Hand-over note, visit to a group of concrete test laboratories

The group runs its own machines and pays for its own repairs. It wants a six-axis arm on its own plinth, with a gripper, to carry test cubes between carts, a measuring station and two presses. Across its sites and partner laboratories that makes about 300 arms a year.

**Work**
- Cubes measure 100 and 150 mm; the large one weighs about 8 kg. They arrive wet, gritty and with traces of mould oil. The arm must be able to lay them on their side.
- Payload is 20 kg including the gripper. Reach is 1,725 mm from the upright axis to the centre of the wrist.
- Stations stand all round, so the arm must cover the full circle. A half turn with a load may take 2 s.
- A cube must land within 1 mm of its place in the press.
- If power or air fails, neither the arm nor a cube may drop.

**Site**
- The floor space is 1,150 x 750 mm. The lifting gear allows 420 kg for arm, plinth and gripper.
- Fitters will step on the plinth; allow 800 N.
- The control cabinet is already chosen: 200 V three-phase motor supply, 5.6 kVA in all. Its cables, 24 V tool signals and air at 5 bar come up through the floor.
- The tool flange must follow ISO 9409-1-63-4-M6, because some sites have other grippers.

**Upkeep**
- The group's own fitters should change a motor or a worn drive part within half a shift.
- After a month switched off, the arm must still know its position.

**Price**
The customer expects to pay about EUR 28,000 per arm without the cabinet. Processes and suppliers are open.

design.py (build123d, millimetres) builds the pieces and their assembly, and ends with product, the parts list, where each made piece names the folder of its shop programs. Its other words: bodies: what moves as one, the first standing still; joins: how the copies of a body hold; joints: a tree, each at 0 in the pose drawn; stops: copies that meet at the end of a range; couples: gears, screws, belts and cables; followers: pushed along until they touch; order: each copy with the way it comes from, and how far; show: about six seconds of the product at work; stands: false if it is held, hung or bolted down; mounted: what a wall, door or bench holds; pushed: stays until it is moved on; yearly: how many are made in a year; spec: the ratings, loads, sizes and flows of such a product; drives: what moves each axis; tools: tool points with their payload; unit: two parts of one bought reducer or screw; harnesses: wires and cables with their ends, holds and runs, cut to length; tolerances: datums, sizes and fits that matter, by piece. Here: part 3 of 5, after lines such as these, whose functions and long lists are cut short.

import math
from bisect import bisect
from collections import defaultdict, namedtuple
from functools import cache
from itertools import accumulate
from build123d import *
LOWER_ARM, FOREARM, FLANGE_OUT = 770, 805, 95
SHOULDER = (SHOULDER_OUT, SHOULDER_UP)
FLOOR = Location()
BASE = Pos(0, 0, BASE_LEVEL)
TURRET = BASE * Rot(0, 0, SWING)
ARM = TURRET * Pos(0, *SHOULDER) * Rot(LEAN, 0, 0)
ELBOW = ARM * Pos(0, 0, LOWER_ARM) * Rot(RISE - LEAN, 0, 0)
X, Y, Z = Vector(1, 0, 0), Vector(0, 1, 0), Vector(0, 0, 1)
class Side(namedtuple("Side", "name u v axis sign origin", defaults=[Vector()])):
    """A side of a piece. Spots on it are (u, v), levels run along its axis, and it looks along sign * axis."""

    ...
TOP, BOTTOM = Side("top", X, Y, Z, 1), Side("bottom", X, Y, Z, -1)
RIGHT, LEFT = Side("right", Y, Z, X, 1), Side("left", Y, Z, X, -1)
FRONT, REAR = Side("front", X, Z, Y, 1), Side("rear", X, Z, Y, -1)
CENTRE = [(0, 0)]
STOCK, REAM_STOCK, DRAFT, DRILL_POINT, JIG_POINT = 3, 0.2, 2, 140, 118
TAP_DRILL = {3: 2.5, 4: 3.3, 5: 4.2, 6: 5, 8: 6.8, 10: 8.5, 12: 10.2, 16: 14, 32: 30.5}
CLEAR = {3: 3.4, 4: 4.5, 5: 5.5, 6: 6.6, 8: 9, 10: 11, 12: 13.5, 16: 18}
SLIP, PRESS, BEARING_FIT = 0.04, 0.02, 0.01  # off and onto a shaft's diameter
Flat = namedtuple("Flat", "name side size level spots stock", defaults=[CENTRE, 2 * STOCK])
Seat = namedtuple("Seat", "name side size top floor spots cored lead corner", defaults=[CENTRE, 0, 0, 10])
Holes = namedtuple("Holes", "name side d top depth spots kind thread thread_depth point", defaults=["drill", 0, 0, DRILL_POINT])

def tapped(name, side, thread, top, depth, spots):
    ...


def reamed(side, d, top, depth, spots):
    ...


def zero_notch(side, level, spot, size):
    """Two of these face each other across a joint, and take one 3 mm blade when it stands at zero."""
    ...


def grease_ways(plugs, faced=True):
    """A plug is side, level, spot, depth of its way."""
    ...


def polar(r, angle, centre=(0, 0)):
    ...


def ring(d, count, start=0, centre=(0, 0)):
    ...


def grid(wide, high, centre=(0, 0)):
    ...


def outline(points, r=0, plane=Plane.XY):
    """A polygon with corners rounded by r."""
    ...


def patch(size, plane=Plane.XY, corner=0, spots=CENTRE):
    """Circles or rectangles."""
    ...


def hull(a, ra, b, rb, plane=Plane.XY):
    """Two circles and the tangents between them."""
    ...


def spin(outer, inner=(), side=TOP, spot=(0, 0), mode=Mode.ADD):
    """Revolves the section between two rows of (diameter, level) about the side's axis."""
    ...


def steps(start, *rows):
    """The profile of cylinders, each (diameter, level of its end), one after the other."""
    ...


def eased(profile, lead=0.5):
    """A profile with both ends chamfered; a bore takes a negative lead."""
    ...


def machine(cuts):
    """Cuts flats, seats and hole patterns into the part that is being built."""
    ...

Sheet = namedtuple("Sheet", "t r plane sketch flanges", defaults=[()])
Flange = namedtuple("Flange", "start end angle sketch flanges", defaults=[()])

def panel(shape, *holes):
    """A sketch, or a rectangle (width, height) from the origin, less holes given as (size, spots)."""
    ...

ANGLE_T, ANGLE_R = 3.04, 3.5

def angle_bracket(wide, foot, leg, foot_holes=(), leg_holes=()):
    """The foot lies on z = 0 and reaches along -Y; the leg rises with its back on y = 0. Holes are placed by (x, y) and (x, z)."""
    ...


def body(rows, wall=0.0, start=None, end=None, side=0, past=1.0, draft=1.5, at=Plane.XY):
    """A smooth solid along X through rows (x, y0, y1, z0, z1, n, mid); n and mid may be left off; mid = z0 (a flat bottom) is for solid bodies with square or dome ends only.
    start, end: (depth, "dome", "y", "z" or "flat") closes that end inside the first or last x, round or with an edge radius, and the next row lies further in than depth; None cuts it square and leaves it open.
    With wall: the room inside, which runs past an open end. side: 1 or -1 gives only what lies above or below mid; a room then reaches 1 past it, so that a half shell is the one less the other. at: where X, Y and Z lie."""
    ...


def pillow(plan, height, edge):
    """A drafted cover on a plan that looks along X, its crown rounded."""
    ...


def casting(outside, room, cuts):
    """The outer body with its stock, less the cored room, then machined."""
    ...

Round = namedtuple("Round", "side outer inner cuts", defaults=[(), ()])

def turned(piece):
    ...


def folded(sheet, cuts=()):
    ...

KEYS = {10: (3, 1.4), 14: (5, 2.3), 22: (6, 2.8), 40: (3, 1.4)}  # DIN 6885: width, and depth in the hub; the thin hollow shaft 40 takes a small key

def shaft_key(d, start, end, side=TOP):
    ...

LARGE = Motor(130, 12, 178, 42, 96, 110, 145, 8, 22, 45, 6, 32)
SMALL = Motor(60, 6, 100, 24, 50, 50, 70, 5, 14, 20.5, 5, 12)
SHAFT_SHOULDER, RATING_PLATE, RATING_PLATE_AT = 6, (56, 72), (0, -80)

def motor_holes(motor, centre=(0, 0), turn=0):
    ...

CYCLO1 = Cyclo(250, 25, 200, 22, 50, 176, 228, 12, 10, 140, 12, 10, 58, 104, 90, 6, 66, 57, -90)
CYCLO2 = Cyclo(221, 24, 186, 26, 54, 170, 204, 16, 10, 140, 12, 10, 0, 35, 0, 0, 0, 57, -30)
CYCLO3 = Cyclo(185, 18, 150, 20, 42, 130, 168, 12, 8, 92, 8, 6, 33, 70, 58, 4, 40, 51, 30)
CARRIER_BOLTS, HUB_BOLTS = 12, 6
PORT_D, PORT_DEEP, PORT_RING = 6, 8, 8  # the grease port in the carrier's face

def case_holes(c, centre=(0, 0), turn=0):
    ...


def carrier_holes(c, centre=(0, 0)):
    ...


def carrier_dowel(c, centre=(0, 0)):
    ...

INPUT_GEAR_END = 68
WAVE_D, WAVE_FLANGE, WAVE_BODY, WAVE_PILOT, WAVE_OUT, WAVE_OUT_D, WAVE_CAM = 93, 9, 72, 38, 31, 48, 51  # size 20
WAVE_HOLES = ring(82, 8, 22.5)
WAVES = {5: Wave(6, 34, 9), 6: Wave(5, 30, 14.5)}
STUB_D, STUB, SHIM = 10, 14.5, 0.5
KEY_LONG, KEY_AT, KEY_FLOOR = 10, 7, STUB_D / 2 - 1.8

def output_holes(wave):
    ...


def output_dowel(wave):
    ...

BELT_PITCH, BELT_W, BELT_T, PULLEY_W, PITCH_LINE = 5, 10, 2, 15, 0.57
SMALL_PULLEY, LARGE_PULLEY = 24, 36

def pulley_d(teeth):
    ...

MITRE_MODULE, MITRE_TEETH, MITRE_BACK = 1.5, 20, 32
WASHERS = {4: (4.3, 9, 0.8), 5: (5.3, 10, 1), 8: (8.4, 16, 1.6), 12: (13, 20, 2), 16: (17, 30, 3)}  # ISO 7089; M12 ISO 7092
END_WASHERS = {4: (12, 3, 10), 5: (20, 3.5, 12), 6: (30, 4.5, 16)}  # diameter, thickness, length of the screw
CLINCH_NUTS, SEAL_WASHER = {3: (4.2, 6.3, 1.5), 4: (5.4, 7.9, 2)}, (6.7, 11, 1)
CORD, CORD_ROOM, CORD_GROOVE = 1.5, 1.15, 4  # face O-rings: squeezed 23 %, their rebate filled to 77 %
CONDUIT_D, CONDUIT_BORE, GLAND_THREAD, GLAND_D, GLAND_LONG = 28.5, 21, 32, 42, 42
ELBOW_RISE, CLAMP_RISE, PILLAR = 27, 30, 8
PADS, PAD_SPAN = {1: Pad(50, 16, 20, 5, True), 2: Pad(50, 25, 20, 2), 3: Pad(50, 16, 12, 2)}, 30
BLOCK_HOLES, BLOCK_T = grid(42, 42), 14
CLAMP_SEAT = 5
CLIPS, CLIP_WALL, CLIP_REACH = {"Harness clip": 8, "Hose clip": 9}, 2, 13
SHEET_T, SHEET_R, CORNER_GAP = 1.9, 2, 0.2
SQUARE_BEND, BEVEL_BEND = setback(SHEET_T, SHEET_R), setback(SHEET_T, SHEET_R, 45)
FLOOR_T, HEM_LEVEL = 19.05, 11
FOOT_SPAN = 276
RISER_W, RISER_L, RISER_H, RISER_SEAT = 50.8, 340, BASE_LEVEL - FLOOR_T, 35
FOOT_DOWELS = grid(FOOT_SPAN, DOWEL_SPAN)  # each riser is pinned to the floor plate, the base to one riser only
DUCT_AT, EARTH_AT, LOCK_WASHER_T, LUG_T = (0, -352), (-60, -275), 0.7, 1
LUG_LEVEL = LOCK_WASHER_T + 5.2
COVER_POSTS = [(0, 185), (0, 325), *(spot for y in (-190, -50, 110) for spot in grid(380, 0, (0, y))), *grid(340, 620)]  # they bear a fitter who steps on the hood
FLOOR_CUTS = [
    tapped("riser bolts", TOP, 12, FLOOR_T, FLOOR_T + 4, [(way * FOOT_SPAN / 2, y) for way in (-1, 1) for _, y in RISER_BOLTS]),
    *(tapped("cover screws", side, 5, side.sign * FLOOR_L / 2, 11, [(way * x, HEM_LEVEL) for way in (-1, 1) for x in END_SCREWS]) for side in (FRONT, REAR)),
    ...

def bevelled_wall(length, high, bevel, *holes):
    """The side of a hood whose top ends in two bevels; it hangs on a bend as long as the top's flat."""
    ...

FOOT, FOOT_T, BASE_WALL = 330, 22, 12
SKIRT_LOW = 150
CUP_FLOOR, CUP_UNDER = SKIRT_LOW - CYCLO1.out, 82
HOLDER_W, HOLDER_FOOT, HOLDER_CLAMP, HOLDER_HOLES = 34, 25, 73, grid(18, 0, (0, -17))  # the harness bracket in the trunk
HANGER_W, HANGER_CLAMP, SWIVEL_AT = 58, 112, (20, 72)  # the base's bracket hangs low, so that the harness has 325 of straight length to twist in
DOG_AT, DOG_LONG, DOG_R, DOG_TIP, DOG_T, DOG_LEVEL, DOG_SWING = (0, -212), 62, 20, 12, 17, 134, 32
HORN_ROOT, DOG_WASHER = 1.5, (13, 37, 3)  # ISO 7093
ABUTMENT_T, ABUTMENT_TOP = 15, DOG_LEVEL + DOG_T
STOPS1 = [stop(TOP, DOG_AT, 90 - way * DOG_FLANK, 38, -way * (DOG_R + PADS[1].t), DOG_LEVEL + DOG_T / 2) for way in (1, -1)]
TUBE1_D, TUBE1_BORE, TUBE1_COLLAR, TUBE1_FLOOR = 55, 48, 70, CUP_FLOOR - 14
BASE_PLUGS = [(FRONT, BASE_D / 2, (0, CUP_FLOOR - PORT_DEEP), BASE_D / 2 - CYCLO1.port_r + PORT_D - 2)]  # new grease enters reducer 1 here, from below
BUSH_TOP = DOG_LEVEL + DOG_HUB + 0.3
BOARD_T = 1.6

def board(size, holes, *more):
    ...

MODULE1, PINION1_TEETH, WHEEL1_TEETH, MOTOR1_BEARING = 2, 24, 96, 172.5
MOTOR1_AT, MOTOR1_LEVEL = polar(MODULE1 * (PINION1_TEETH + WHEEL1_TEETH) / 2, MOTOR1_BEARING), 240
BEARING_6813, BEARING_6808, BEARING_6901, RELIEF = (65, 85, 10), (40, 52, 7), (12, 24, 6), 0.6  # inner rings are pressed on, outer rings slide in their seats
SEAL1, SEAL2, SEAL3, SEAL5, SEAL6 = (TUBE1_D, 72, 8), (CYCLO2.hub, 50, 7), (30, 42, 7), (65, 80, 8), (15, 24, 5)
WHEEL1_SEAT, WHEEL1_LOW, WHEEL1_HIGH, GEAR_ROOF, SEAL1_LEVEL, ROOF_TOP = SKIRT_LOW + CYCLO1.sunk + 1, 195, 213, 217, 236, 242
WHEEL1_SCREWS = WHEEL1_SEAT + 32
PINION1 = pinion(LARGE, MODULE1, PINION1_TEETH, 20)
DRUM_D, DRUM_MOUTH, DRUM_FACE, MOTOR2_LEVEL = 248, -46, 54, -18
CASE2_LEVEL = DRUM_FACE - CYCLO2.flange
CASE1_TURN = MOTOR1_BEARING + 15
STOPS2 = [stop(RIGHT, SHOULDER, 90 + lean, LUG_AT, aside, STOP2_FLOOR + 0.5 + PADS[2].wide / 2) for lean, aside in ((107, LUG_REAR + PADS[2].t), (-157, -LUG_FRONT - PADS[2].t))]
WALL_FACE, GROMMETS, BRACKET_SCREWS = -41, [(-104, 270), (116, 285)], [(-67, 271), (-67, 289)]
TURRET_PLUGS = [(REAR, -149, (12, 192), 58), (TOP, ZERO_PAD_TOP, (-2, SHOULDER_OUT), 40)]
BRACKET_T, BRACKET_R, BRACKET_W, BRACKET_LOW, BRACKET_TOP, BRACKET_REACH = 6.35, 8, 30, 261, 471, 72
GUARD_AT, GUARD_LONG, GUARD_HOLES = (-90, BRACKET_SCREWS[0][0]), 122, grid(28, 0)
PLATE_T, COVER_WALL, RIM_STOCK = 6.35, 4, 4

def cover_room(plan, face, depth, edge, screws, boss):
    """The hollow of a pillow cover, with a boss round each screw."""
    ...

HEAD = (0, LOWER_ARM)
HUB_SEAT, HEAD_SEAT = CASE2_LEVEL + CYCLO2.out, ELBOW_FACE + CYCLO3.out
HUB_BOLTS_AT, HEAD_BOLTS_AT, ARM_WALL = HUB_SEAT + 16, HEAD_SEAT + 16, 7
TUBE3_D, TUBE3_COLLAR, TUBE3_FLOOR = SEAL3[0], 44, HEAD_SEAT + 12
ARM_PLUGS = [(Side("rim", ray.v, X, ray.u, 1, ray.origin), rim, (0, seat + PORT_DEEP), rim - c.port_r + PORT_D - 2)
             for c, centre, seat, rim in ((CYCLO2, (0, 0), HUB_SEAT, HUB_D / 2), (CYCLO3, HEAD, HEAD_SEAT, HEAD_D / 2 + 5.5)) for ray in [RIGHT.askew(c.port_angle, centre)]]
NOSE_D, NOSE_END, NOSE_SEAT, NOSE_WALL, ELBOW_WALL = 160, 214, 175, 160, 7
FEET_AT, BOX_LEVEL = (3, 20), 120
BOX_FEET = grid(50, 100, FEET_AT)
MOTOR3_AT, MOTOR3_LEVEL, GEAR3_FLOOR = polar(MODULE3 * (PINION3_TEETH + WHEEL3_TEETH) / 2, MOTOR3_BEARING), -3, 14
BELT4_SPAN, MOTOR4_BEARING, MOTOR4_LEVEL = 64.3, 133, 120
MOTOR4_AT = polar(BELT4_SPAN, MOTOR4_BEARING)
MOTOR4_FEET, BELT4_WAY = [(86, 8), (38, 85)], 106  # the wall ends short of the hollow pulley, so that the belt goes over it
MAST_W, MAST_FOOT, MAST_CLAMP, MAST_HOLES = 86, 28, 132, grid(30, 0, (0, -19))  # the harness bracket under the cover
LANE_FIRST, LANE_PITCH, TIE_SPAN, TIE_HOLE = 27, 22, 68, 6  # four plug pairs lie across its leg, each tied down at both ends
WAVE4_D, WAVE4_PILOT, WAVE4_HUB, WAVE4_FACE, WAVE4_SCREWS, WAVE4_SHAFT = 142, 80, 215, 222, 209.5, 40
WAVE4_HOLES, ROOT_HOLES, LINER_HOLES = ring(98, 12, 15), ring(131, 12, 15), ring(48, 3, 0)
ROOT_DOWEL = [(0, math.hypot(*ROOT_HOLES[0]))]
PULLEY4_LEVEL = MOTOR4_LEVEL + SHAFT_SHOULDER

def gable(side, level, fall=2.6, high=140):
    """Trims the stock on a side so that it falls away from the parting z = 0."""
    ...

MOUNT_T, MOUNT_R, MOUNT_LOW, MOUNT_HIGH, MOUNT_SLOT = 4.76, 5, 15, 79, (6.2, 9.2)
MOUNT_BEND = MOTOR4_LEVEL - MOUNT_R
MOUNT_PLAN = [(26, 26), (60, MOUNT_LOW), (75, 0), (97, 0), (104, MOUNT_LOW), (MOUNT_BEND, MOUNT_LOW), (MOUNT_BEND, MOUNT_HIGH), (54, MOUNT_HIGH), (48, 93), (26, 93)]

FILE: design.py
MOTOR_BRACKET = Sheet(
    MOUNT_T, MOUNT_R, LEFT.plane(MOTOR3_LEVEL), panel(outline([(y, -z) for y, z in MOUNT_PLAN]), (MOUNT_SLOT, [(y, -z) for y, z in MOTOR4_FEET])),
    [Flange((MOUNT_BEND, -MOUNT_LOW), (MOUNT_BEND, -MOUNT_HIGH), 90, panel((MOUNT_HIGH - MOUNT_LOW, 63)))])  # it slides on its slots to tension the belt
MOTOR_BRACKET_CUTS = [Seat("motor pilot", FRONT, SMALL.pilot, MOTOR4_LEVEL + MOUNT_T, MOTOR4_LEVEL - 0.5, [MOTOR4_AT]),
                      tapped("motor screws", FRONT, 5, MOTOR4_LEVEL + MOUNT_T, 7, motor_holes(SMALL, MOTOR4_AT))]


GAP_PAD, GAP_PAD_AT = (80, 40), (72, MOTOR4_AT[1])  # takes the heat from the motor's side to the bracket's foot and the housing
GAP_PAD_T = MOTOR3_LEVEL - MOUNT_T - MOTOR4_AT[0] - (SMALL.frame - 2) / 2


def make_gap_pad():
    with BuildPart() as part:
        extrude(patch(GAP_PAD), GAP_PAD_T)
    return part.part


def make_motor_bracket():
    return folded(MOTOR_BRACKET, MOTOR_BRACKET_CUTS)


ELBOW_BRACKET = angle_bracket(MAST_W, MAST_FOOT, MAST_CLAMP + 12, [(CLEAR[5], MAST_HOLES)],
                              [(TIE_HOLE, [spot for rise in (*(LANE_FIRST + LANE_PITCH * (k - 0.5) for k in range(5)), MAST_CLAMP) for spot in grid(TIE_SPAN, 0, (0, rise))])])
ELBOW_BRACKET_CUTS = [tapped("clamp screw", FRONT, 5, 0, ANGLE_T + 2, [(0, MAST_CLAMP)])]


def make_elbow_bracket():
    return folded(ELBOW_BRACKET, ELBOW_BRACKET_CUTS)


WAVE4_OUT_THREADS = [tapped("forearm screws", FRONT, 5, WAVE4_FACE, 12, ROOT_HOLES), tapped("liner screws", FRONT, 3, WAVE4_FACE, 6.5, LINER_HOLES)]
PULLEY4_THREADS = [Holes("set screw", LEFT, 4, -pulley_d(LARGE_PULLEY) / 2, 10, [(0, PULLEY_W / 2)], "tap", 4, 9)]


def make_wave_4_hub():
    outer = steps(NOSE_SEAT - 6, (WAVE4_PILOT - SLIP, NOSE_SEAT), (120, 185), (110, 196), (118, 206), (110, WAVE4_HUB))
    inner = steps(NOSE_SEAT - 6, (45.1, 179.9), (78.1, 200.1), (45.1, WAVE4_HUB))
    return turned(Round(FRONT, eased(outer), inner, [Holes("screw holes", FRONT, CLEAR[5], WAVE4_HUB, 43, WAVE4_HOLES),
                                                     Holes("counterbores", FRONT, 9.5, WAVE4_HUB, WAVE4_HUB - WAVE4_SCREWS, WAVE4_HOLES, "spot")]))


def make_wave_4_output():
    inner = steps(186, (110.1, 195.95), (118.1, 206.05), (110.1, WAVE4_HUB + 0.3), (32, WAVE4_FACE))
    return turned(Round(FRONT, eased(steps(186, (WAVE4_D - SLIP, WAVE4_FACE))), inner,
                        [Holes("access holes", FRONT, 10, WAVE4_FACE, 7, WAVE4_HOLES, "spot"), reamed(FRONT, 6, WAVE4_FACE, 9, ROOT_DOWEL), *WAVE4_OUT_THREADS]))


def make_wave_4_generator():
    with BuildPart() as part:
        spin(steps(PULLEY4_LEVEL, (WAVE4_SHAFT - 0.01, PULLEY4_LEVEL + PULLEY_W), (45, 180), (78, 200), (45, WAVE4_HUB)), steps(PULLEY4_LEVEL, (32, WAVE4_HUB)), FRONT)
        shaft_key(WAVE4_SHAFT, PULLEY4_LEVEL + 1, PULLEY4_LEVEL + PULLEY_W - 2, FRONT)
        machine([Flat("set screw flat", LEFT, (PULLEY_W, 20), 1 - WAVE4_SHAFT / 2, [(PULLEY4_LEVEL + PULLEY_W / 2, 0)])])
    return part.part


GUIDE_TUBE4 = Round(FRONT, eased(steps(PULLEY4_LEVEL - 1, (29, WAVE4_FACE), (60, WAVE4_FACE + 3))), eased(steps(PULLEY4_LEVEL - 1, (23, WAVE4_FACE + 3)), -1),
                    [Holes("screw holes", FRONT, CLEAR[3], WAVE4_FACE + 3, 4, LINER_HOLES)])


def make_guide_tube_4():
    return turned(GUIDE_TUBE4)


# ---------------------------------------------------------------- Forearm and wrist
TUBE_START, TUBE_END, TUBE_D, TUBE_WALL = NOSE_END + 1, 400, 110, 6
ROOT_D, ROOT_FACE, TUBE_PILOT, TUBE_BOLTS_AT, TUBE_WAY = 154, 232, 60, 386, 44
TUBE_BOLTS, TUBE_DOWEL = (ring(78, count, start) for count, start in ((8, 22.5), (1, 90)))
FOREARM_TUBE = Round(
    FRONT,
    eased([*steps(TUBE_START, (ROOT_D, ROOT_FACE - 2)), (ROOT_D - 4, ROOT_FACE), (120, ROOT_FACE), (TUBE_D, 290), *steps(TUBE_END, (TUBE_D, TUBE_END), (TUBE_PILOT - SLIP, TUBE_END + 3))[1:]]),
    [(WAVE4_D + 1, TUBE_START), *steps(TUBE_START + 0.5, (WAVE4_D, WAVE4_FACE), (0, TUBE_END + 3))],
    [Holes("root screw holes", REAR, CLEAR[5], WAVE4_FACE, 11, ROOT_HOLES), reamed(REAR, 6, WAVE4_FACE, 8, ROOT_DOWEL), zero_notch(REAR, TUBE_START, (0, NOSE_D / 2 - 1), (3, 10)),
     Holes("fork bolt seats", REAR, 17, TUBE_BOLTS_AT - STOCK, STOCK, TUBE_BOLTS, "spot"),
     Holes("fork bolt holes", FRONT, CLEAR[8], TUBE_END, 17, TUBE_BOLTS), reamed(FRONT, 6, TUBE_END, 9, TUBE_DOWEL)])


def forearm_tube_room():
    bore = TUBE_D - 2 * TUBE_WALL
    return turned(Round(FRONT, [(bore + 2, TUBE_START - 40), (bore + 6, TUBE_START - STOCK), (bore + 6, ROOT_FACE), (bore, 290),
                                *steps(TUBE_BOLTS_AT - 2, (bore, TUBE_BOLTS_AT - 2), (TUBE_WAY, TUBE_END + 5))[1:], (TUBE_WAY - 4, TUBE_END + 35)]))


def make_forearm_tube():
    return casting(turned(FOREARM_TUBE), forearm_tube_room(), ())


FORK_HALF, FORK_GAP, FORK_THROAT, FORK_R, FORK_TOP, FORK_WALL = 70, 49, 697, 60, 57, 7
WAVE5_SEAT, SEAL5_LEVEL = -58, FORK_GAP + 2
SIDE_REAR, SIDE_R, SIDE_DEPTH, SIDE_EDGE, SIDE_SEAT = 490, 56, 30, 12, 12
ALONG_FOREARM = Plane((0, 0, 0), Y, Z)
# Rows: distance from axis 3, right (as -x), left, bottom, top, fullness, parting.
FORK_ROWS = [(TUBE_END - 2 * STOCK, -55, 55, -55, 55, 2, 0), (418, -58, 58, -55.5, 55.5, 2.2, 0), (452, -67, 67, -57, 57, 3.2, 0), (500, -68, 68, -57, 57, 4.5, 0)]
KNUCKLE = (FOREARM, 0)
BELT5_SPAN, BELT6_SPAN = 190, 290
WRIST_MOTORS = [(LEFT, FOREARM - BELT5_SPAN), (RIGHT, FOREARM - BELT6_SPAN)]
SIDE_MIDDLE, SIDE_LONG = (SIDE_REAR + FOREARM) / 2, FOREARM - SIDE_REAR
SIDE_HOLES = [(SIDE_LONG * (k / 5 - 0.5), way * (SIDE_R - 5)) for k in range(6) for way in (-1, 1)] + grid(SIDE_LONG + 2 * (SIDE_R - 5), 0)
SIDE_SCREWS_AT = [(SIDE_MIDDLE + y, z) for y, z in SIDE_HOLES]
PLATE_HOLES = grid(40, 77)
WINDOW, WINDOW_AT = (194, 64), (556, 0)
FORK_POST = (BOTTOM, -54, (0, 436))
AIR_OUTLETS = [(x, y) for x in (-26, 0) for y in (556, 584)]
BRIDGE_REAR, BRIDGE_FRONT, BRIDGE_W, BRIDGE_TOP, BRIDGE_FOOT = 526, 708, 100, 95, 30
BRIDGE_SCREWS = grid(64, 0, (0, BRIDGE_REAR - 18)) + grid(64, 0, (0, BRIDGE_FRONT - 21))


def side_plan(r, plane, middle=0):
    return hull((middle - SIDE_LONG / 2, 0), r, (middle + SIDE_LONG / 2, 0), r, plane)


@cache
def fork_outside():
    with BuildPart() as part:
        add(body(FORK_ROWS, at=ALONG_FOREARM))
        extrude(side_plan(FORK_R, RIGHT.plane(), SIDE_MIDDLE), FORK_HALF + 2 * STOCK, both=True, taper=1.5)
        extrude(patch((2 * FORK_HALF + 8, 520), TOP.plane(0, (0, TUBE_END - 4 + 260))), FORK_R + 5, both=True, taper=1.5, mode=Mode.INTERSECT)
        for way in (1, -1):
            loft([patch((2 * FORK_GAP + 2 * lean, 300 + 2 * lean), TOP.plane(way * z, (0, FORK_THROAT + 150)), 10 + lean) for z, lean in ((0, 0), (FORK_R + 5, 1.7))], mode=Mode.SUBTRACT)
    return part.part


def fork_prints():
    """The core's prints through both windows."""
    with BuildPart() as part:
        extrude(hull((WINDOW_AT[0] - 62, 0), 28, (WINDOW_AT[0] + 62, 0), 28, RIGHT.plane()), FORK_HALF + 40, both=True)
        extrude(patch((2 * FORK_HALF + 70, 400), TOP.plane(0, (0, WINDOW_AT[0]))), 40, both=True, taper=2 * DRAFT, mode=Mode.INTERSECT)
    return part.part


@cache
def fork_room():
    """The core, with prints at the tube and through both windows"""
    with BuildPart() as part:
        spin([(TUBE_WAY, TUBE_END - 40), (TUBE_WAY, TUBE_END + 18), (92, TUBE_END + 18), (94, 480)], side=FRONT)
        with BuildPart():
            with Locations((0, 575, 0)):
                Box(2 * FORK_HALF - 20, 222, 2 * (FORK_TOP - FORK_WALL))
            fillet(edges().filter_by(Axis.X).group_by(Axis.Y)[0], 30)
        add(fork_prints())
        spin([(30, FORK_POST[1]), (20, -CLAMP_RISE)], spot=FORK_POST[2], mode=Mode.SUBTRACT)
    return part.part


FORK_CUTS = [
    *(cut for side, motor in WRIST_MOTORS for cut in (
        Flat("side", side, (480, 130), side.sign * FORK_HALF, [(SIDE_MIDDLE, 0)]),
        Seat("window", side, WINDOW, side.sign * FORK_HALF, side.sign * (FORK_HALF - 12), [WINDOW_AT]),
        tapped("cover screws", side, 4, side.sign * FORK_HALF, 10, SIDE_SCREWS_AT),
        tapped("motor plate screws", side, 4, side.sign * FORK_HALF, 12, [(motor + y, z) for y, z in PLATE_HOLES]))),
    Seat("reducer 5 flange room", LEFT, WAVE_D + 1, -FORK_HALF, WAVE5_SEAT, [KNUCKLE]),
    Seat("reducer 5 pilot", LEFT, WAVE_BODY, WAVE5_SEAT, 1 - FORK_GAP, [KNUCKLE], lead=0.5),
    tapped("reducer 5 screws", LEFT, 5, WAVE5_SEAT, 11, [(FOREARM + y, z) for y, z in WAVE_HOLES]),
    Seat("bearing seat", RIGHT, BEARING_6813[1], FORK_HALF, SEAL5_LEVEL + SEAL5[2], [KNUCKLE], lead=0.5),  # 1 deeper than the ring, which floats: reducer 5 locates the wrist
    Seat("seal seat", RIGHT, SEAL5[1], SEAL5_LEVEL + SEAL5[2], SEAL5_LEVEL, [KNUCKLE], lead=0.5),
    Seat("trunnion way", RIGHT, SEAL5[0] + 5, SEAL5_LEVEL, FORK_GAP - 1, [KNUCKLE]),
    Flat("tube face", REAR, (120, 120), TUBE_END),
    Seat("tube pilot", REAR, TUBE_PILOT, TUBE_END, TUBE_END + 4, cored=TUBE_WAY, lead=0.5),
    tapped("tube bolts", REAR, 8, TUBE_END, 21, TUBE_BOLTS),
    reamed(REAR, 6, TUBE_END, 9, TUBE_DOWEL),
    Seat("bracket face", TOP, (BRIDGE_W + 8, 236), FORK_R + 1, FORK_TOP, [(0, 604)]),
    tapped("bracket screws", TOP, 5, FORK_TOP, 10, BRIDGE_SCREWS),
    tapped("air outlets", TOP, 10, FORK_TOP, 10, AIR_OUTLETS),
    zero_notch(TOP, FORK_R - 1, (FORK_GAP + 3, FOREARM), (10, 3)),
    Holes("clamp screw seat", BOTTOM, 16, FORK_POST[1] - 6, 6, [FORK_POST[2]], "spot"),
    Holes("clamp screw hole", BOTTOM, CLEAR[6], FORK_POST[1], 26, [FORK_POST[2]])]


def make_wrist_fork():
    return casting(fork_outside(), fork_room(), FORK_CUTS)


def side_cover_outside():
    return pillow(side_plan(SIDE_R, RIGHT.plane(-RIM_STOCK)), SIDE_DEPTH + RIM_STOCK, SIDE_EDGE)


def side_cover_room():
    return cover_room(side_plan(SIDE_R - COVER_WALL, RIGHT.plane(-RIM_STOCK)), 0, SIDE_DEPTH, SIDE_EDGE, SIDE_HOLES, 12)


SIDE_COVER_CUTS = [
    Flat("rim", LEFT, (440, 124), 0),
    Holes("screw holes", LEFT, CLEAR[4], 0, SIDE_SEAT + 1, SIDE_HOLES),
    Holes("scallops", RIGHT, 9, SIDE_DEPTH, SIDE_DEPTH - SIDE_SEAT, SIDE_HOLES, "spot")]


def make_side_cover():
    return casting(side_cover_outside(), side_cover_room(), SIDE_COVER_CUTS)


def motor_plate_plan():
    """The slots let the motor slide to tension its belt"""
    with BuildSketch() as sketch:
        RectangleRounded(64, 87, 4)
        Circle(SMALL.pilot / 2 + 0.1, mode=Mode.SUBTRACT)
        with Locations(*PLATE_HOLES):
            SlotOverall(8, 4.8, mode=Mode.SUBTRACT)
    return sketch.sketch


MOTOR_PLATE = Sheet(PLATE_T, 0, Plane.XY, motor_plate_plan())
MOTOR_PLATE_CUTS = [tapped("motor screws", TOP, 5, PLATE_T, PLATE_T + 2, motor_holes(SMALL))]


def make_motor_plate():
    return folded(MOTOR_PLATE, MOTOR_PLATE_CUTS)


WRIST_HALF, WRIST_FACE, WRIST_R, WRIST_BORE, WAVE5_LEVEL = FORK_GAP - 2, 47, 48, 46, WAVE5_SEAT - WAVE_FLANGE
WRIST_SEAT = WAVE5_LEVEL + WAVE_OUT
WRIST_WEB = WRIST_SEAT + 8

WRIST_ROWS = [(y, -WRIST_HALF - over, WRIST_HALF + over, -WRIST_R, WRIST_R, full, 0) for y, over, full in ((-46, 4, 7), (16, 4, 6), (WRIST_FACE + 2 * STOCK, 2, 2.2))]
TRUNNION_HOLES = ring(57, 6, 0)
WRIST_PLUGS = [(TOP, WRIST_R - 3, (x, 0), 28) for x in (14, -14)]  # the mitre gears run in a closed room, filled with grease
HOSE_CLIP_LEVEL, HOSE_CLIP_AT = WAVE_D / 2, (0, WRIST_FACE - 8)
WRIST_CUTS = [
    Flat("trunnion side", RIGHT, (110, 104), WRIST_HALF),
    Seat("O-ring rebate", RIGHT, WRIST_BORE + CORD_GROOVE, WRIST_HALF, WRIST_HALF - CORD_ROOM, cored=WRIST_BORE - 6),
    Seat("trunnion pilot", RIGHT, WRIST_BORE, WRIST_HALF - CORD_ROOM, WRIST_WEB),
    tapped("trunnion screws", RIGHT, 4, WRIST_HALF, 11.5, TRUNNION_HOLES),
    zero_notch(RIGHT, WRIST_HALF, (0, WRIST_R - 7), (3, 14)),
    Flat("reducer side", LEFT, (110, 104), -WRIST_HALF),
    Seat("room for reducer 5", LEFT, WAVE_BODY + 2, -WRIST_HALF, WRIST_SEAT - 2),
    Seat("output pilot", LEFT, WAVE_OUT_D, WRIST_SEAT - 2, WRIST_SEAT, lead=0.3),
    Holes("output screw holes", LEFT, CLEAR[6], WRIST_SEAT, 9, output_holes(WAVES[5])),
    reamed(LEFT, 6, WRIST_SEAT, 10, output_dowel(WAVES[5])),
    Flat("nose", FRONT, (104, 104), WRIST_FACE),
    Seat("O-ring rebate", FRONT, WAVE_PILOT + CORD_GROOVE, WRIST_FACE, WRIST_FACE - CORD_ROOM, cored=WAVE_PILOT - 6),
    Seat("reducer 6 pilot", FRONT, WAVE_PILOT, WRIST_FACE - CORD_ROOM, 6),
    Holes("reducer 6 screws", FRONT, TAP_DRILL[5], WRIST_FACE, 11.6, WAVE_HOLES, "tap", 5, 10.4),  # drilled short of the room for reducer 5
    *grease_ways(WRIST_PLUGS),
    Seat("clip face", TOP, (16, 26), WRIST_R + 1, HOSE_CLIP_LEVEL, [(0, WRIST_FACE - 4)], corner=5),
    tapped("clip screw", TOP, 5, HOSE_CLIP_LEVEL, 9.5, [HOSE_CLIP_AT])]
CLAMP_PLATE = Sheet(ANGLE_T, 0, Plane.XY, panel(patch(WRIST_BORE - 0.6), (CLEAR[6], output_holes(WAVES[5]))))  # spreads the screws' load on the aluminium


def make_clamp_plate():
    return folded(CLAMP_PLATE)


@cache
def wrist_outside():
    with BuildPart() as part:
        add(body(WRIST_ROWS, start=(45, "y"), at=ALONG_FOREARM))
        gable(FRONT, WRIST_FACE + 4)
    return part.part


def wrist_room():
    with BuildPart() as part:
        spin(steps(-80, (WAVE_BODY - 4, WRIST_SEAT - 5), (18, WRIST_WEB + STOCK), (WRIST_BORE - 6, 80)), side=RIGHT)
        spin(steps(0, (WAVE_PILOT - 6, 80)), side=FRONT)
    return part.part


def make_wrist_body():
    return casting(wrist_outside(), wrist_room(), WRIST_CUTS)


SHAFT_BEARINGS, PULLEY_LEVEL, TRUNNION_FACE = (34, 60), FORK_HALF + SHAFT_SHOULDER, FORK_HALF + 2
SPACER_LEVEL = SHAFT_BEARINGS[0] + BEARING_6901[2]  # the pulley's screw clamps through both inner rings and the spacer between them
TRUNNION = Round(RIGHT, eased(steps(SHAFT_BEARINGS[0], (WRIST_BORE - BEARING_FIT, WRIST_HALF), (BEARING_6813[0] + BEARING_FIT, FORK_HALF), (70, TRUNNION_FACE))),
                 eased(steps(SHAFT_BEARINGS[0], (BEARING_6901[1], SPACER_LEVEL), (21, SHAFT_BEARINGS[1] - 0.1), (BEARING_6901[1], TRUNNION_FACE)), -0.4),
                 [Holes("screw holes", RIGHT, CLEAR[4], TRUNNION_FACE, 26, TRUNNION_HOLES)])
SHAFT_ENDS = (MITRE_BACK - STUB, PULLEY_LEVEL + STUB)
KEY_SEATS = [(MITRE_BACK - KEY_AT, 0), (PULLEY_LEVEL + KEY_AT, 0)]
BEVEL_SHAFT = Round(
    RIGHT, eased(steps(SHAFT_ENDS[0], (STUB_D - 0.02, MITRE_BACK + SHIM), (15, SHAFT_BEARINGS[0]), (BEARING_6901[0] + BEARING_FIT, PULLEY_LEVEL - 0.5), (STUB_D - 0.02, SHAFT_ENDS[1])), 0.4), (),
    [Seat("key seats", FRONT, (KEY_LONG, KEYS[STUB_D][0]), STUB_D / 2, KEY_FLOOR, KEY_SEATS, corner=1.4),
     tapped("gear screw", LEFT, 4, SHAFT_ENDS[0], 8, CENTRE), tapped("pulley screw", RIGHT, 4, SHAFT_ENDS[1], 8, CENTRE)])


def make_trunnion():
    return turned(TRUNNION)


def make_bevel_shaft():
    return turned(BEVEL_SHAFT)


def make_key():
    with BuildPart() as part:
        extrude(patch((KEY_LONG, 3), corner=1.45), 3)
    return part.part


# ---------------------------------------------------------------- Tool flange (ISO 9409-1-63-4-M6) and gripper
FLANGE_D, FLANGE_RECESS, FLANGE_SUNK, FLANGE_BACK = 80, 40, -11.5, WRIST_FACE + WAVE_OUT - FLANGE_OUT
FLANGE_HOLES, FLANGE_PIN, FLANGE_NECK = ring(63, 4, 45), [(0, 31.5)], (56, -12)
TOOL_FLANGE = Round(
    TOP, eased(steps(FLANGE_BACK - 2, FLANGE_NECK, (FLANGE_D, 0))),
    eased(steps(FLANGE_BACK - 2, (WAVE_OUT_D, FLANGE_BACK), (12, FLANGE_SUNK), (FLANGE_RECESS, 0)), -0.4),
    [Holes("output screw holes", TOP, CLEAR[5], FLANGE_SUNK, 7, output_holes(WAVES[6])), reamed(TOP, 5, FLANGE_SUNK, 7, output_dowel(WAVES[6])),
     tapped("tool screws", TOP, 6, 0, 14, FLANGE_HOLES), reamed(TOP, 6, 0, 8, FLANGE_PIN)])
ADAPTER, ADAPTER_T, ADAPTER_SEAT, SPIGOT_LONG = (110, 100), 14, 7, 5
GRIPPER_HOLES, GRIPPER_DOWELS = grid(84, 0), grid(56, 0)
ADAPTER_PLAN = patch(ADAPTER, corner=3)
ADAPTER_CUTS = [Holes("flange screw holes", BOTTOM, CLEAR[6], 0, ADAPTER_T + 1, FLANGE_HOLES), reamed(BOTTOM, 6, 0, 9, FLANGE_PIN),
                tapped("gripper screws", BOTTOM, 8, 0, ADAPTER_T + 1, GRIPPER_HOLES), reamed(BOTTOM, 6, 0, ADAPTER_T + 2, GRIPPER_DOWELS),
                Holes("counterbores", TOP, 11, ADAPTER_T, ADAPTER_T - ADAPTER_SEAT, FLANGE_HOLES, "spot")]
ADAPTER_CLIP = tapped("clip screw", REAR, 5, -ADAPTER[1] / 2, 10, [(44, 6)])


def make_tool_flange():
    return turned(TOOL_FLANGE)


def make_gripper_adapter():
    with BuildPart() as part:
        extrude(ADAPTER_PLAN, ADAPTER_T)
        extrude(patch(FLANGE_RECESS - SLIP), -SPIGOT_LONG)
        machine([*ADAPTER_CUTS, ADAPTER_CLIP])
    return part.part


GRIPPER, GRIPPER_H, STROKE, CYLINDER, PISTON = (110, 118), 60, 55, 32, 14
ROD_LEVEL, RODS = ADAPTER_T + GRIPPER_H / 2, [(12, 37, (STROKE - PISTON) / 2), (12, -12, -10)]  # piston rod and rack: diameter, place, tip
IDLER_D, IDLER_PITCH_D, IDLER_HIGH = 11.6, 16, 24  # the pinion between the racks, at its roots
JAW_IN, JAW_T, JAW_W, JAW_TOP, JAW_TIP, END_PLATE = 111, 24, 80, ADAPTER_T + 2, 230, 12
JAW_STEP, LIP, LIP_HIGH, PAD_T, JAW_BEVEL, BEVEL_LONG = ADAPTER_T + GRIPPER_H, 4, 8, 8, 25, 30
JAW_BED, BED_GAP = JAW_IN - 6, 3  # the pad's bed stands inward, which leaves travel for wear on small cubes, and passes above the gripper's body
JAW_SCREWS = grid(52, 30, (0, ROD_LEVEL))
FINGER_THREADS = [tapped("jaw screws", RIGHT, 8, JAW_IN + END_PLATE, END_PLATE, JAW_SCREWS)]
# A pair of pilot-operated check valves, flanged on the gripper's ports, keeps the grip if a hose fails
CHECK, CHECK_T, CHECK_AT, CHECK_PORT = (56, 30), 20, (-22, ROD_LEVEL - 10), 12
CHECK_TOP = CHECK_AT[1] - CHECK[1] / 2
CHECK_SCREWS = grid(44, 0, (CHECK_AT[0], CHECK_TOP + 6))  # their threads pass beside the cylinder
GRIPPER_PORTS = [(CHECK_AT[0] + 10 * way, 5 * way - (GRIPPER[1] + CHECK_T) / 2) for way in (-1, 1)]  # open and shut; their elbows look toward the adapter's clip
PORT_LEVEL, SWITCH_AT = CHECK_TOP - 7, (-10, 5 - GRIPPER[1] / 2)
GRIPPER_THREADS = [tapped("valve screws", REAR, 4, -GRIPPER[1] / 2, 12, CHECK_SCREWS)]


def make_gripper_body():
    with BuildPart() as part:
        extrude(patch(GRIPPER, TOP.plane(ADAPTER_T)), GRIPPER_H)
        chamfer(part.edges().filter_by(Axis.X), 2)
        extrude(patch((6, 4), RIGHT.plane(), spots=grid(GRIPPER[1], 12, (0, ROD_LEVEL + 15))), GRIPPER[0], both=True, mode=Mode.SUBTRACT)  # switch grooves
        for side in (FRONT, REAR):  # holes for side mounting
            machine([Holes("side holes", side, 5, side.sign * GRIPPER[1] / 2, 4, grid(50, 0, (12, ADAPTER_T + 8)), "spot")])
        for d, y, _ in RODS:
            extrude(patch(d + 0.06, RIGHT.plane(), spots=[(y, ROD_LEVEL)]), GRIPPER[0], both=y < 0, mode=Mode.SUBTRACT)
            extrude(patch(d + 0.06, RIGHT.plane(), spots=[(-y, ROD_LEVEL)]), -GRIPPER[0], both=y < 0, mode=Mode.SUBTRACT)
        extrude(patch(CYLINDER, RIGHT.plane(), spots=grid(2 * RODS[0][1], 0, (0, ROD_LEVEL))), (STROKE + PISTON) / 2, both=True, mode=Mode.SUBTRACT)
        extrude(patch(IDLER_D + 0.06, TOP.plane(ROD_LEVEL)), IDLER_HIGH / 2 + 0.05, both=True, mode=Mode.SUBTRACT)
        extrude(patch(IDLER_PITCH_D + 3, TOP.plane(ROD_LEVEL)), 4, both=True, mode=Mode.SUBTRACT)
        machine([Holes("screw holes", TOP, CLEAR[8], JAW_STEP, GRIPPER_H, GRIPPER_HOLES), Holes("counterbores", TOP, 14, JAW_STEP, 12, GRIPPER_HOLES, "spot"),
                 reamed(BOTTOM, 6, ADAPTER_T, 9, GRIPPER_DOWELS), *GRIPPER_THREADS])
    return part.part


def make_gripper_finger():
    with BuildPart() as part:
        extrude(patch((GRIPPER[1] - 18, JAW_STEP - JAW_TOP), RIGHT.plane(JAW_IN, (0, (JAW_STEP + JAW_TOP) / 2)), 3), END_PLATE)
        machine([*FINGER_THREADS, Holes("way for the other rack", LEFT, RODS[1][0] + 0.4, JAW_IN, END_PLATE, [(-RODS[1][1], ROD_LEVEL)])])
        for d, y, tip in RODS:
            spin(steps(tip, (d, JAW_IN)), side=RIGHT, spot=(y, ROD_LEVEL))
        spin(steps(RODS[0][2], (CYLINDER - 0.1, RODS[0][2] + PISTON)), side=RIGHT, spot=(RODS[0][1], ROD_LEVEL))
    return part.part


def make_gripper_pinion():
    return turned(Round(TOP, steps(ROD_LEVEL - IDLER_HIGH / 2, (IDLER_D, ROD_LEVEL + IDLER_HIGH / 2))))


def make_check_valve():
    with BuildPart() as part:
        extrude(patch(CHECK, REAR.plane(-GRIPPER[1] / 2, CHECK_AT), 2), CHECK_T)
        extrude(patch(9.5, TOP.plane(CHECK_TOP), spots=GRIPPER_PORTS), -CHECK_PORT)
        for x, y in GRIPPER_PORTS:
            spin(steps(x, (9, x + CHECK_PORT)), side=RIGHT, spot=(y, PORT_LEVEL))
        machine([Holes("screw holes", REAR, CLEAR[4], -GRIPPER[1] / 2 - CHECK_T, CHECK_T, CHECK_SCREWS)])
    return part.part


JAW_PLAN = patch((JAW_W, JAW_TIP - JAW_TOP), RIGHT.plane(JAW_BED - LIP, (0, (JAW_TIP + JAW_TOP) / 2)), 3)
BEVEL = Side("bevel", Y, Z.rotate(Axis.Y, -JAW_BEVEL), X.rotate(Axis.Y, -JAW_BEVEL), 1, Vector(JAW_IN + JAW_T, 0, JAW_TIP - BEVEL_LONG))
JAW_CUTS = [
    Flat("pad bed", LEFT, (240, JAW_TIP - LIP_HIGH), JAW_BED, [(0, (JAW_TIP - LIP_HIGH) / 2)], LIP),
    Flat("room above the gripper", LEFT, (100, JAW_STEP + BED_GAP), JAW_IN, [(0, (JAW_STEP + BED_GAP) / 2)], JAW_IN - JAW_BED),
    Flat("rebate", LEFT, (100, JAW_STEP), JAW_IN + END_PLATE, [(0, JAW_STEP / 2)], END_PLATE),
    Holes("screw holes", LEFT, CLEAR[8], JAW_IN + END_PLATE, JAW_T - END_PLATE + 1, JAW_SCREWS),
    Flat("lead-in", BEVEL, (JAW_W + 4, 50), 0, [(0, 18)], 14)]
PAD, PAD_CORNER = (JAW_W - 2, JAW_TIP - LIP_HIGH - JAW_STEP - 4), 3  # it stands on the jaw's lip, so that the glue bears no weight


def make_jaw():
    with BuildPart() as part:
        extrude(JAW_PLAN, JAW_IN + JAW_T - JAW_BED + LIP)
        machine(JAW_CUTS)
    return part.part


def make_jaw_pad():
    with BuildPart() as part:
        extrude(patch(PAD, corner=PAD_CORNER), PAD_T)
    return part.part


# ---------------------------------------------------------------- Valve box and conduit bracket
BOX_AT, BOX_W, BOX_L, BOX_H, BOX_BEVEL, BOX_TAB = (-48, 21), 230, 208, 84, 20, 22
BOX = ELBOW * Pos(*BOX_AT, BOX_LEVEL)
BOX_GLAND, LID_SCREWS = (5, 34), grid(140, 0, (0, 14))
BOX_BOLTS = [(x - BOX_AT[0], y - BOX_AT[1]) for x, y in BOX_FEET]
BLOCK_SCREWS = [(BOX_GLAND[0] + u, BOX_GLAND[1] + v) for u, v in BLOCK_HOLES]
VALVE_AT, VALVE, VALVE_H, VALVE_HOLES = (40, 2), (120, 28), 36, grid(44, 0)
TOOL_BOARD, TOOL_HOLES, TOOL_AT = (56, 84), grid(46, 74), (-68, 0)
VALVE_SCREWS = [(VALVE_AT[0] + u, VALVE_AT[1] + v) for u, v in VALVE_HOLES]
TOOL_PILLARS = [(TOOL_AT[0] + u, TOOL_AT[1] + v) for u, v in TOOL_HOLES]


def valve_box():
    """A tray: floor, end walls for the conduits, and tabs for the lid."""
    x, y, high = BOX_W / 2 - SHEET_T - SQUARE_BEND, BOX_L / 2 - SQUARE_BEND, BOX_H - BOX_BEVEL - SQUARE_BEND - 1.6
    lip = SQUARE_BEND - CORNER_GAP
    wall = outline([(0, 0), (2 * x, 0), (2 * x, 1), (2 * x + lip, 1), (2 * x + lip, high), (-lip, high), (-lip, 1), (0, 1)])
    tab = panel((2 * y - 4, BOX_TAB - SQUARE_BEND), (CLINCH_NUTS[4][0], [(y - 2 + u, z - SQUARE_BEND) for u, z in LID_SCREWS]))
    ports = {1: [(GLAND_THREAD + 0.5, [BOX_GLAND])], -1: [(GLAND_THREAD + 0.5, [BOX_GLAND]), (5, BLOCK_SCREWS)]}
    return Sheet(SHEET_T, SHEET_R, Plane.XY, panel(patch((2 * x, 2 * y)), (CLEAR[8], BOX_BOLTS), (CLEAR[4], VALVE_SCREWS), (CLINCH_NUTS[3][0], TOOL_PILLARS)), [
        *(Flange((way * x, way * (y - 2)), (way * x, -way * (y - 2)), 90, tab) for way in (1, -1)),
        *(Flange((-way * x, way * y), (way * x, way * y), 90, panel(wall, *((d, [(x + way * u, z - SQUARE_BEND) for u, z in spots]) for d, spots in holes))) for way, holes in ports.items())])


def make_valve_box():
    return folded(valve_box())


def valve_box_lid():
    x, y, slope, lip = BOX_W / 2 - SQUARE_BEND, BOX_L / 2 - BOX_BEVEL - BEVEL_BEND, BOX_BEVEL * math.sqrt(2) - BEVEL_BEND, SHEET_R - CORNER_GAP
    bevel = outline([(0, 0), (2 * x, 0), (2 * x, 3), (2 * x + lip, 5), (2 * x + lip, slope), (-lip, slope), (-lip, 5), (0, 3)])
    side = bevelled_wall(BOX_L, BOX_H, BOX_BEVEL, (5, LID_SCREWS))
    return Sheet(SHEET_T, SHEET_R, BOTTOM.plane(BOX_H), patch((2 * x, 2 * y)), [
        *(Flange((-way * x, way * y), (way * x, way * y), 45, bevel) for way in (1, -1)), *(Flange((way * x, way * y), (way * x, -way * y), 90, side) for way in (1, -1))])


def make_valve_box_lid():
    return folded(valve_box_lid())


VALVE_PORTS, VALVE_PORT_LEVEL = [(-10, -1), (-10, 1), (8, 1)], 24  # supply, open, shut: place and side
VALVE_THREADS = [tapped("foot screws", BOTTOM, 4, 0, 10, VALVE_HOLES)]


def make_valve():
    with BuildPart() as part:
        extrude(patch((VALVE[0] / 2, VALVE[1]), corner=2), VALVE_H)
        extrude(patch((VALVE[0], VALVE[1] - 6), TOP.plane(3), 3), VALVE_H - 10)  # solenoids
        for x, way in VALVE_PORTS:
            spin(steps(0, (12, way * VALVE_PORT_LEVEL)), side=FRONT, spot=(x, 26))
        machine(VALVE_THREADS)
    return part.part


def make_tool_board():
    return board(TOOL_BOARD, TOOL_HOLES)


BRIDGE_CLAMP = (0, 684)


def conduit_bracket():
    """A bridge over the air outlets: its rear foot turns out, its front foot in."""
    x, rear, front = BRIDGE_W / 2, -BRIDGE_REAR - SQUARE_BEND, SQUARE_BEND - BRIDGE_FRONT
    leg, foot = BRIDGE_TOP - FORK_TOP - 2 * SQUARE_BEND, BRIDGE_FOOT - SQUARE_BEND
    sole = lambda angle, reach: Flange((0, leg), (BRIDGE_W, leg), angle, panel((BRIDGE_W, foot), (6.2, [(x + u, reach) for u, _ in BRIDGE_SCREWS[:2]])))
    top = panel(outline([(-x, front), (x, front), (x, rear), (-x, rear)]), (11, [(u, -v) for u, v in BRIDGE_SCREWS[2:]]), (CLEAR[5], [(0, -BRIDGE_CLAMP[1])]))
    return Sheet(SHEET_T, SHEET_R, BOTTOM.plane(BRIDGE_TOP), top, [
        Flange((-x, rear), (x, rear), 90, panel((BRIDGE_W, leg)), [sole(-90, BRIDGE_REAR - SHEET_R - BRIDGE_SCREWS[0][1])]),
        Flange((x, front), (-x, front), 90, panel((BRIDGE_W, leg)), [sole(90, -front - BRIDGE_SCREWS[2][1])])])


def make_conduit_bracket():
    return folded(conduit_bracket())


# ---------------------------------------------------------------- Placing, in the order of assembly
# Reducer and link screws are of class 12.9: M4 4 N m, M5 9 (6 in or on aluminium), M6 15, M8 35 (25 in aluminium), M10 70, M12 125 (90 on aluminium).
# The foot's M16 take 240 N m, and the dog's bush is greased.
# The shims behind the mitre gears are chosen from 0.2 to 0.8 for a backlash of 0.05 to 0.15; the gear rooms are filled with grease through their plugs.
# Each axis is zeroed at its pair of notches, axis 6 at the tool flange's pin hole.
# Cover rims, plugs and blanked outlets are set in liquid sealant, which is not drawn
# Lip seals, grommets, dowels and pins (m6) and clinch nuts have their interference from their makers, and are drawn to the nominal size
PLACES, BODIES, JOINS, ORDER, SCREWS = defaultdict(list), defaultdict(list), [], [[]], {}
SCREW_STANDARDS = {"Cap": "ISO4762", "Button": "ISO7380", "Sunk": "ISO10642", "Set": "ISO4026"}


def way(frame, direction=Z):
    return [round(v, 6) for v in (frame * Pos(direction)).position - frame.position]


def point(frame, *place):
    return [round(v, 3) for v in (frame * Pos(*place or (0, 0, 0))).position]


def place(piece, link, at):
    PLACES[piece].append(at)
    BODIES[link].append(f"{piece}-{len(PLACES[piece])}")
    return BODIES[link][-1]


def step(copies, come=None, travel=0, **words):
    ORDER[-1].append({"put": copies, **({"from": come, "travel": travel} if come and ORDER[-1] else {}), **words})
    return copies[0]


def put(piece, link, *places, come=Z, travel=60, join=None):
    """Copies that come in from the direction come, in their own frame; join is (the other copy, how)."""
    copies = [place(piece, link, at) for at in places]
    JOINS.extend([copy, *join] for copy in copies if join)
    return step(copies, way(places[0], come), travel)


def begin_group():
    ORDER.append([])


def put_group(name, frame, come=None, travel=0, path=()):
    built = ORDER.pop()
    ORDER[-1].append({"group": name, "steps": built})
    if path:
        step(["@" + name], path=[way(frame, Vector(move)) for move in path])
    else:
        step(["@" + name], way(frame, come), travel)


def screws(d, length, link, frame, side, level, spots=CENTRE, head="Cap", travel=0, washer=False, locked=False):
    """Locked screws come with a coat of thread lock: those that turn with a shaft, are struck, or are too short to keep their tension."""
    name = f"{head} screw M{d}x{length}" + ", thread lock" * locked
    SCREWS[name] = {"bought": f"{SCREW_STANDARDS[head]} M{d}x{length}"}
    if washer:
        put(f"Washer M{d}", link, *(frame * side.at(level, spot) for spot in spots), travel=travel or 10)
        level += side.sign * WASHERS[d][2]
    return put(name, link, *(frame * side.at(level, spot) for spot in spots), travel=travel or length + 2)


def put_by_path(piece, link, at, frame, *moves):
    return step([place(piece, link, at)], path=[way(frame, Vector(move)) for move in moves])


def put_bearing(size, fixed, turning, at, shaft, come=Z):
    """Pressed onto its shaft by the inner ring."""
    rings = [place(f"Bearing {size} outer ring", fixed, at), place(f"Bearing {size} inner ring", turning, at)]
    JOINS.append([rings[1], shaft, "press"])
    step(rings, way(at, come), 60)


def put_pin(d, length, link, frame, side, level, spots, into, sunk=0, pivot=(0, 0)):
    """A diamond pin clocks a piece about its pilot, and leaves its distance from the pilot free."""
    (u, v), = spots
    seat = frame * side.askew(math.degrees(math.atan2(v - pivot[1], u - pivot[0])), (u, v)).at(level - side.sign * (sunk or length / 2))
    put(f"Diamond pin {d}x{length}", link, seat, travel=20, join=(into, "press"))


def put_dowels(d, length, link, frame, side, level, spots, into):
    """In pairs of a round dowel and a diamond pin."""
    for first, second in zip(spots[::2], spots[1::2]):
        put(f"Dowel {d}x{length}", link, frame * side.at(level - side.sign * length / 2, first), travel=20, join=(into, "press"))
        put_pin(d, length, link, frame, side, level, [second], into, pivot=first)


def put_motor(name, link, axis, at, shaft=None):
    parts = [place(f"{name} {part}", link, at) for part in ("stator", "brake", "encoder")]
    step([*parts, place(f"{name} rotor", f"rotor {axis}", shaft or at)])


def end_screw(d, link, shaft, level):
    put(f"End washer M{d}", link, shaft * Pos(0, 0, level), travel=10)
    screws(d, END_WASHERS[d][2], link, shaft, TOP, level + END_WASHERS[d][1], head="Sunk", locked=True)


def put_cyclo(axis, size, link, case, next_link, carrier, hub=None):
    parts = [place(f"Reducer {axis} case", link, case), place(f"Reducer {axis} carrier", next_link, carrier)]
    step(parts + ([place(f"Reducer {axis} input", f"input {axis}", hub)] if hub else []))
    step([place(f"Reducer {axis} O-ring", link, case * Pos(0, 0, -7.6))], in_place="opened")  # stretched over the spigot into its groove
    put_pin(size.dowel, 2 * size.dowel, next_link, carrier, TOP, size.out, carrier_dowel(size), parts[1])


def put_face_ring(bore, link, at):
    step([place(f"O-ring {bore}", link, at * Pos(0, 0, -CORD_ROOM / 2))], way(at), 10)


def put_motor_pulley(axis, at):
    put("Motor pulley", f"rotor {axis}", at * Pos(0, 0, SHAFT_SHOULDER), travel=20)
    end_screw(5, f"rotor {axis}", at, SHAFT_SHOULDER + PULLEY_W)


def put_stub_key(axis, shaft):
    put("Key 3x3x10", f"input {axis}", shaft * RIGHT.at(KEY_FLOOR, (0, -WAVES[axis].shoulder - KEY_AT), 90), travel=5)


def put_board(piece, link, at, holes):
    put("Board pillar", link, *(at * Pos(*hole) for hole in holes), travel=10)
    put(piece, link, at * Pos(0, 0, PILLAR))
    screws(3, 6, link, at, TOP, PILLAR + BOARD_T, holes)


def put_clamp(piece, link, at):
    clamp = put(piece, link, at, travel=20)
    screws(5, 14 if piece == "Conduit clamp" else 10, link, at, TOP, CLAMP_SEAT, travel=60, locked=True)
    return clamp


def put_clip(name, link, at):
    put(name, link, at, travel=20)
    screws(5, 10, link, at, TOP, CLIP_WALL, locked=True)


def begin_holder(bracket, clamp, link, at, rise):
    """A harness bracket with its clamp, built aside. Gives the clamp and its place."""
    seat = at * FRONT.at(0, (0, rise), 90)
    begin_group()
    put(bracket, link, at)
    return put_clamp(clamp, link, seat), seat


def put_holder(link, at, holes):
    put_group(f"{link} harness bracket", at, Z, 100)
    screws(5, 10, link, at, TOP, ANGLE_T, holes, locked=True)


def put_pads(axis, link, frame, stops):
    pad, pads = PADS[axis], []
    for _, face in stops:
        seat = frame * face.at()
        pads.append(put(f"Stop pad {axis}", link, seat, travel=10))
        if pad.from_behind:
            screws(5, ABUTMENT_T + pad.plate, link, seat, BOTTOM, -ABUTMENT_T, grid(PAD_SPAN, 0), locked=True)
        else:
            screws(5, 10, link, seat, TOP, pad.plate, grid(PAD_SPAN, 0), head="Button", travel=pad.t + 10, locked=True)
    return pads


def put_earth_stud(link, at):
    """Its thread and a spot of 16 round it are masked from the coat."""
    put("Earth stud", link, at * Pos(0, 0, 17), travel=20)
    put("Lock washer", link, at, travel=20)
    for level in (LOCK_WASHER_T, LUG_LEVEL + LUG_T):
        put("Nut M6", link, at * Pos(0, 0, level), travel=20)


def put_plugs(link, frame, plugs):
    for side, level, spot, _ in plugs:
        put("Grease plug", link, frame * side.at(level, spot), travel=20)


def put_gland(link, at):
    put("Conduit gland", link, at, travel=20)
    put("Gland nut", link, at * Pos(0, 0, -SHEET_T - 6), come=-Z, travel=12)


# Plinth, base and turret
put("Floor plate", "base", FLOOR)
put("Cover post", "base", *(TOP.at(FLOOR_T, spot) for spot in COVER_POSTS), travel=20)
put_earth_stud("base", TOP.at(FLOOR_T, EARTH_AT))
put_dowels(10, 20, "base", FLOOR, TOP, FLOOR_T, FOOT_DOWELS, "Floor plate-1")
put("Riser", "base", *(Pos(x, 0, FLOOR_T) for x, _ in grid(FOOT_SPAN, 0)))
screws(12, 50, "base", FLOOR, TOP, FLOOR_T + RISER_SEAT, FLOOR_CUTS[0].spots, travel=100)
put_dowels(10, 20, "base", BASE, TOP, 0, FOOT_DOWELS[2:], "Riser-2")
begin_group()
put("Base", "base", BASE)
put("Guide tube 1", "base", BASE, join=("Base-1", "press"))
put_face_ring(TUBE1_COLLAR - CORD_GROOVE, "base", BASE * TOP.at(CUP_FLOOR))
put("Edge bush", "base", BASE * TOP.at(ROOF_TOP), travel=20, join=("Guide tube 1-1", "press"))
put_face_ring(PORT_RING, "base", BASE * TOP.at(CUP_FLOOR, polar(CYCLO1.port_r, -CYCLO1.port_angle)))
put_plugs("base", BASE, BASE_PLUGS)
DOG_PADS = put_pads(1, "base", BASE, STOPS1)
put("Dog bush", "base", BASE * Pos(*DOG_AT))
put("Stop dog", "stop dog", BASE * TOP.at(DOG_LEVEL, DOG_AT))
put("Large washer M12", "base", BASE * TOP.at(BUSH_TOP, DOG_AT), travel=10)
screws(12, 65, "base", BASE, TOP, BUSH_TOP + DOG_WASHER[2], [DOG_AT], locked=True)
begin_group()
put("Turret", "turret", TURRET)
put("Lip seal 55", "turret", TURRET * BOTTOM.at(SEAL1_LEVEL), travel=100, join=("Turret-1", "press"))
begin_group()
WHEEL1 = TURRET * Rot(0, 0, MOTOR1_BEARING)
put_cyclo(1, CYCLO1, "turret", TURRET * BOTTOM.at(SKIRT_LOW, turn=-CASE1_TURN), "base", BASE * BOTTOM.at(SKIRT_LOW), WHEEL1 * BOTTOM.at(SKIRT_LOW))
put("Centre gear 1", "input 1", WHEEL1)
screws(6, 40, "input 1", WHEEL1, TOP, WHEEL1_SCREWS, ring(CYCLO1.hub_circle, HUB_BOLTS), locked=True)
put_bearing(6813, "turret", "input 1", TURRET * TOP.at(GEAR_ROOF), "Centre gear 1-1")
put_group("reducer 1", TURRET, -Z, 100)
screws(10, 40, "turret", TURRET, BOTTOM, SKIRT_LOW - CYCLO1.flange, case_holes(CYCLO1, turn=CASE1_TURN))
put_pads(2, "turret", TURRET, STOPS2)
put_plugs("turret", TURRET, TURRET_PLUGS)
put_group("turret", BASE, Z, 200)
screws(12, 35, "base", BASE, BOTTOM, CUP_UNDER, carrier_holes(CYCLO1))
HANGER = BASE * BOTTOM.at(CUP_UNDER, (0, CLAMP_RISE))
BASE_HOLD, SWIVEL = begin_holder("Base bracket", "Harness clamp 18", "base", HANGER, HANGER_CLAMP), HANGER * FRONT.at(0, SWIVEL_AT, 90)
put("Hose swivel", "base", SWIVEL, travel=20)
screws(5, 10, "base", SWIVEL, BOTTOM, -ANGLE_T, locked=True)
put_holder("base", HANGER, HOLDER_HOLES)
put_group("base", BASE, Z, 60)
screws(16, 50, "base", BASE, TOP, FOOT_T, grid(FOOT_SPAN, FOOT_SPAN), washer=True)

# Shoulder
MOTOR1, MOTOR2 = TURRET * BOTTOM.at(MOTOR1_LEVEL, MOTOR1_AT), TURRET * RIGHT.at(MOTOR2_LEVEL, SHOULDER, 180)
put("Lip seal 35", "turret", TURRET * RIGHT.at(-3 - SEAL2[2], SHOULDER), come=-Z, join=("Turret-1", "press"))
begin_group()
put_cyclo(2, CYCLO2, "turret", TURRET * RIGHT.at(CASE2_LEVEL, SHOULDER, 11.25), "lower arm", ARM * RIGHT.at(CASE2_LEVEL))
put_group("reducer 2", TURRET, X, 80)
screws(10, 40, "turret", TURRET, RIGHT, DRUM_FACE, case_holes(CYCLO2, SHOULDER, 11.25))
begin_group()
put_motor("Motor 2", "turret", 2, MOTOR2, MOTOR2)
put("Reducer 2 input gear", "rotor 2", MOTOR2)
put("Seal washer", "rotor 2", MOTOR2 * TOP.at(INPUT_GEAR_END), travel=10)
screws(6, 35, "rotor 2", MOTOR2, TOP, INPUT_GEAR_END + SEAL_WASHER[2], locked=True)
put_group("motor 2", MOTOR2, -Z, 120)
screws(8, 22, "turret", MOTOR2, BOTTOM, -LARGE.flange, motor_holes(LARGE))
put("Connector bracket", "turret", TURRET, come=-X, travel=20)
screws(6, 16, "turret", TURRET, LEFT, WALL_FACE - BRACKET_T, BRACKET_SCREWS, locked=True)
put_face_ring(LARGE.pilot, "turret", TURRET * TOP.at(MOTOR1_LEVEL, MOTOR1_AT))
begin_group()
SHAFT1 = MOTOR1 * Rot(0, 0, 180 / PINION1_TEETH - MOTOR1_BEARING - 180)
put_motor("Motor 1", "turret", 1, MOTOR1, SHAFT1)
put("Pinion 1", "rotor 1", SHAFT1)
end_screw(6, "rotor 1", SHAFT1, PINION1.end)
put_group("motor 1", MOTOR1, -Z, 60)
screws(8, 25, "turret", MOTOR1, BOTTOM, -LARGE.flange, motor_holes(LARGE))
RELAY = TURRET * TOP.at(BRACKET_TOP - BRACKET_T, GUARD_AT)
put("Encoder relay connector", "turret", RELAY, come=-Y)
screws(4, 16, "turret", RELAY, TOP, BRACKET_T, GUARD_HOLES)

# Lower arm
begin_group()
put("Lower arm", "lower arm", ARM)
for size, centre, seat in ((CYCLO2, (0, 0), HUB_SEAT), (CYCLO3, HEAD, HEAD_SEAT)):
    put_face_ring(PORT_RING, "lower arm", ARM * LEFT.at(seat, polar(size.port_r, size.port_angle, centre)))
put_plugs("lower arm", ARM, ARM_PLUGS)
put("Guide tube 3", "lower arm", ARM * Pos(0, *HEAD), come=-X, join=("Lower arm-1", "press"))
put_face_ring(TUBE3_COLLAR - CORD_GROOVE, "lower arm", ARM * LEFT.at(HEAD_SEAT, HEAD))
put_group("lower arm", ARM, X, 160)
screws(12, 35, "lower arm", ARM, RIGHT, HUB_BOLTS_AT, carrier_holes(CYCLO2), travel=130, washer=True)
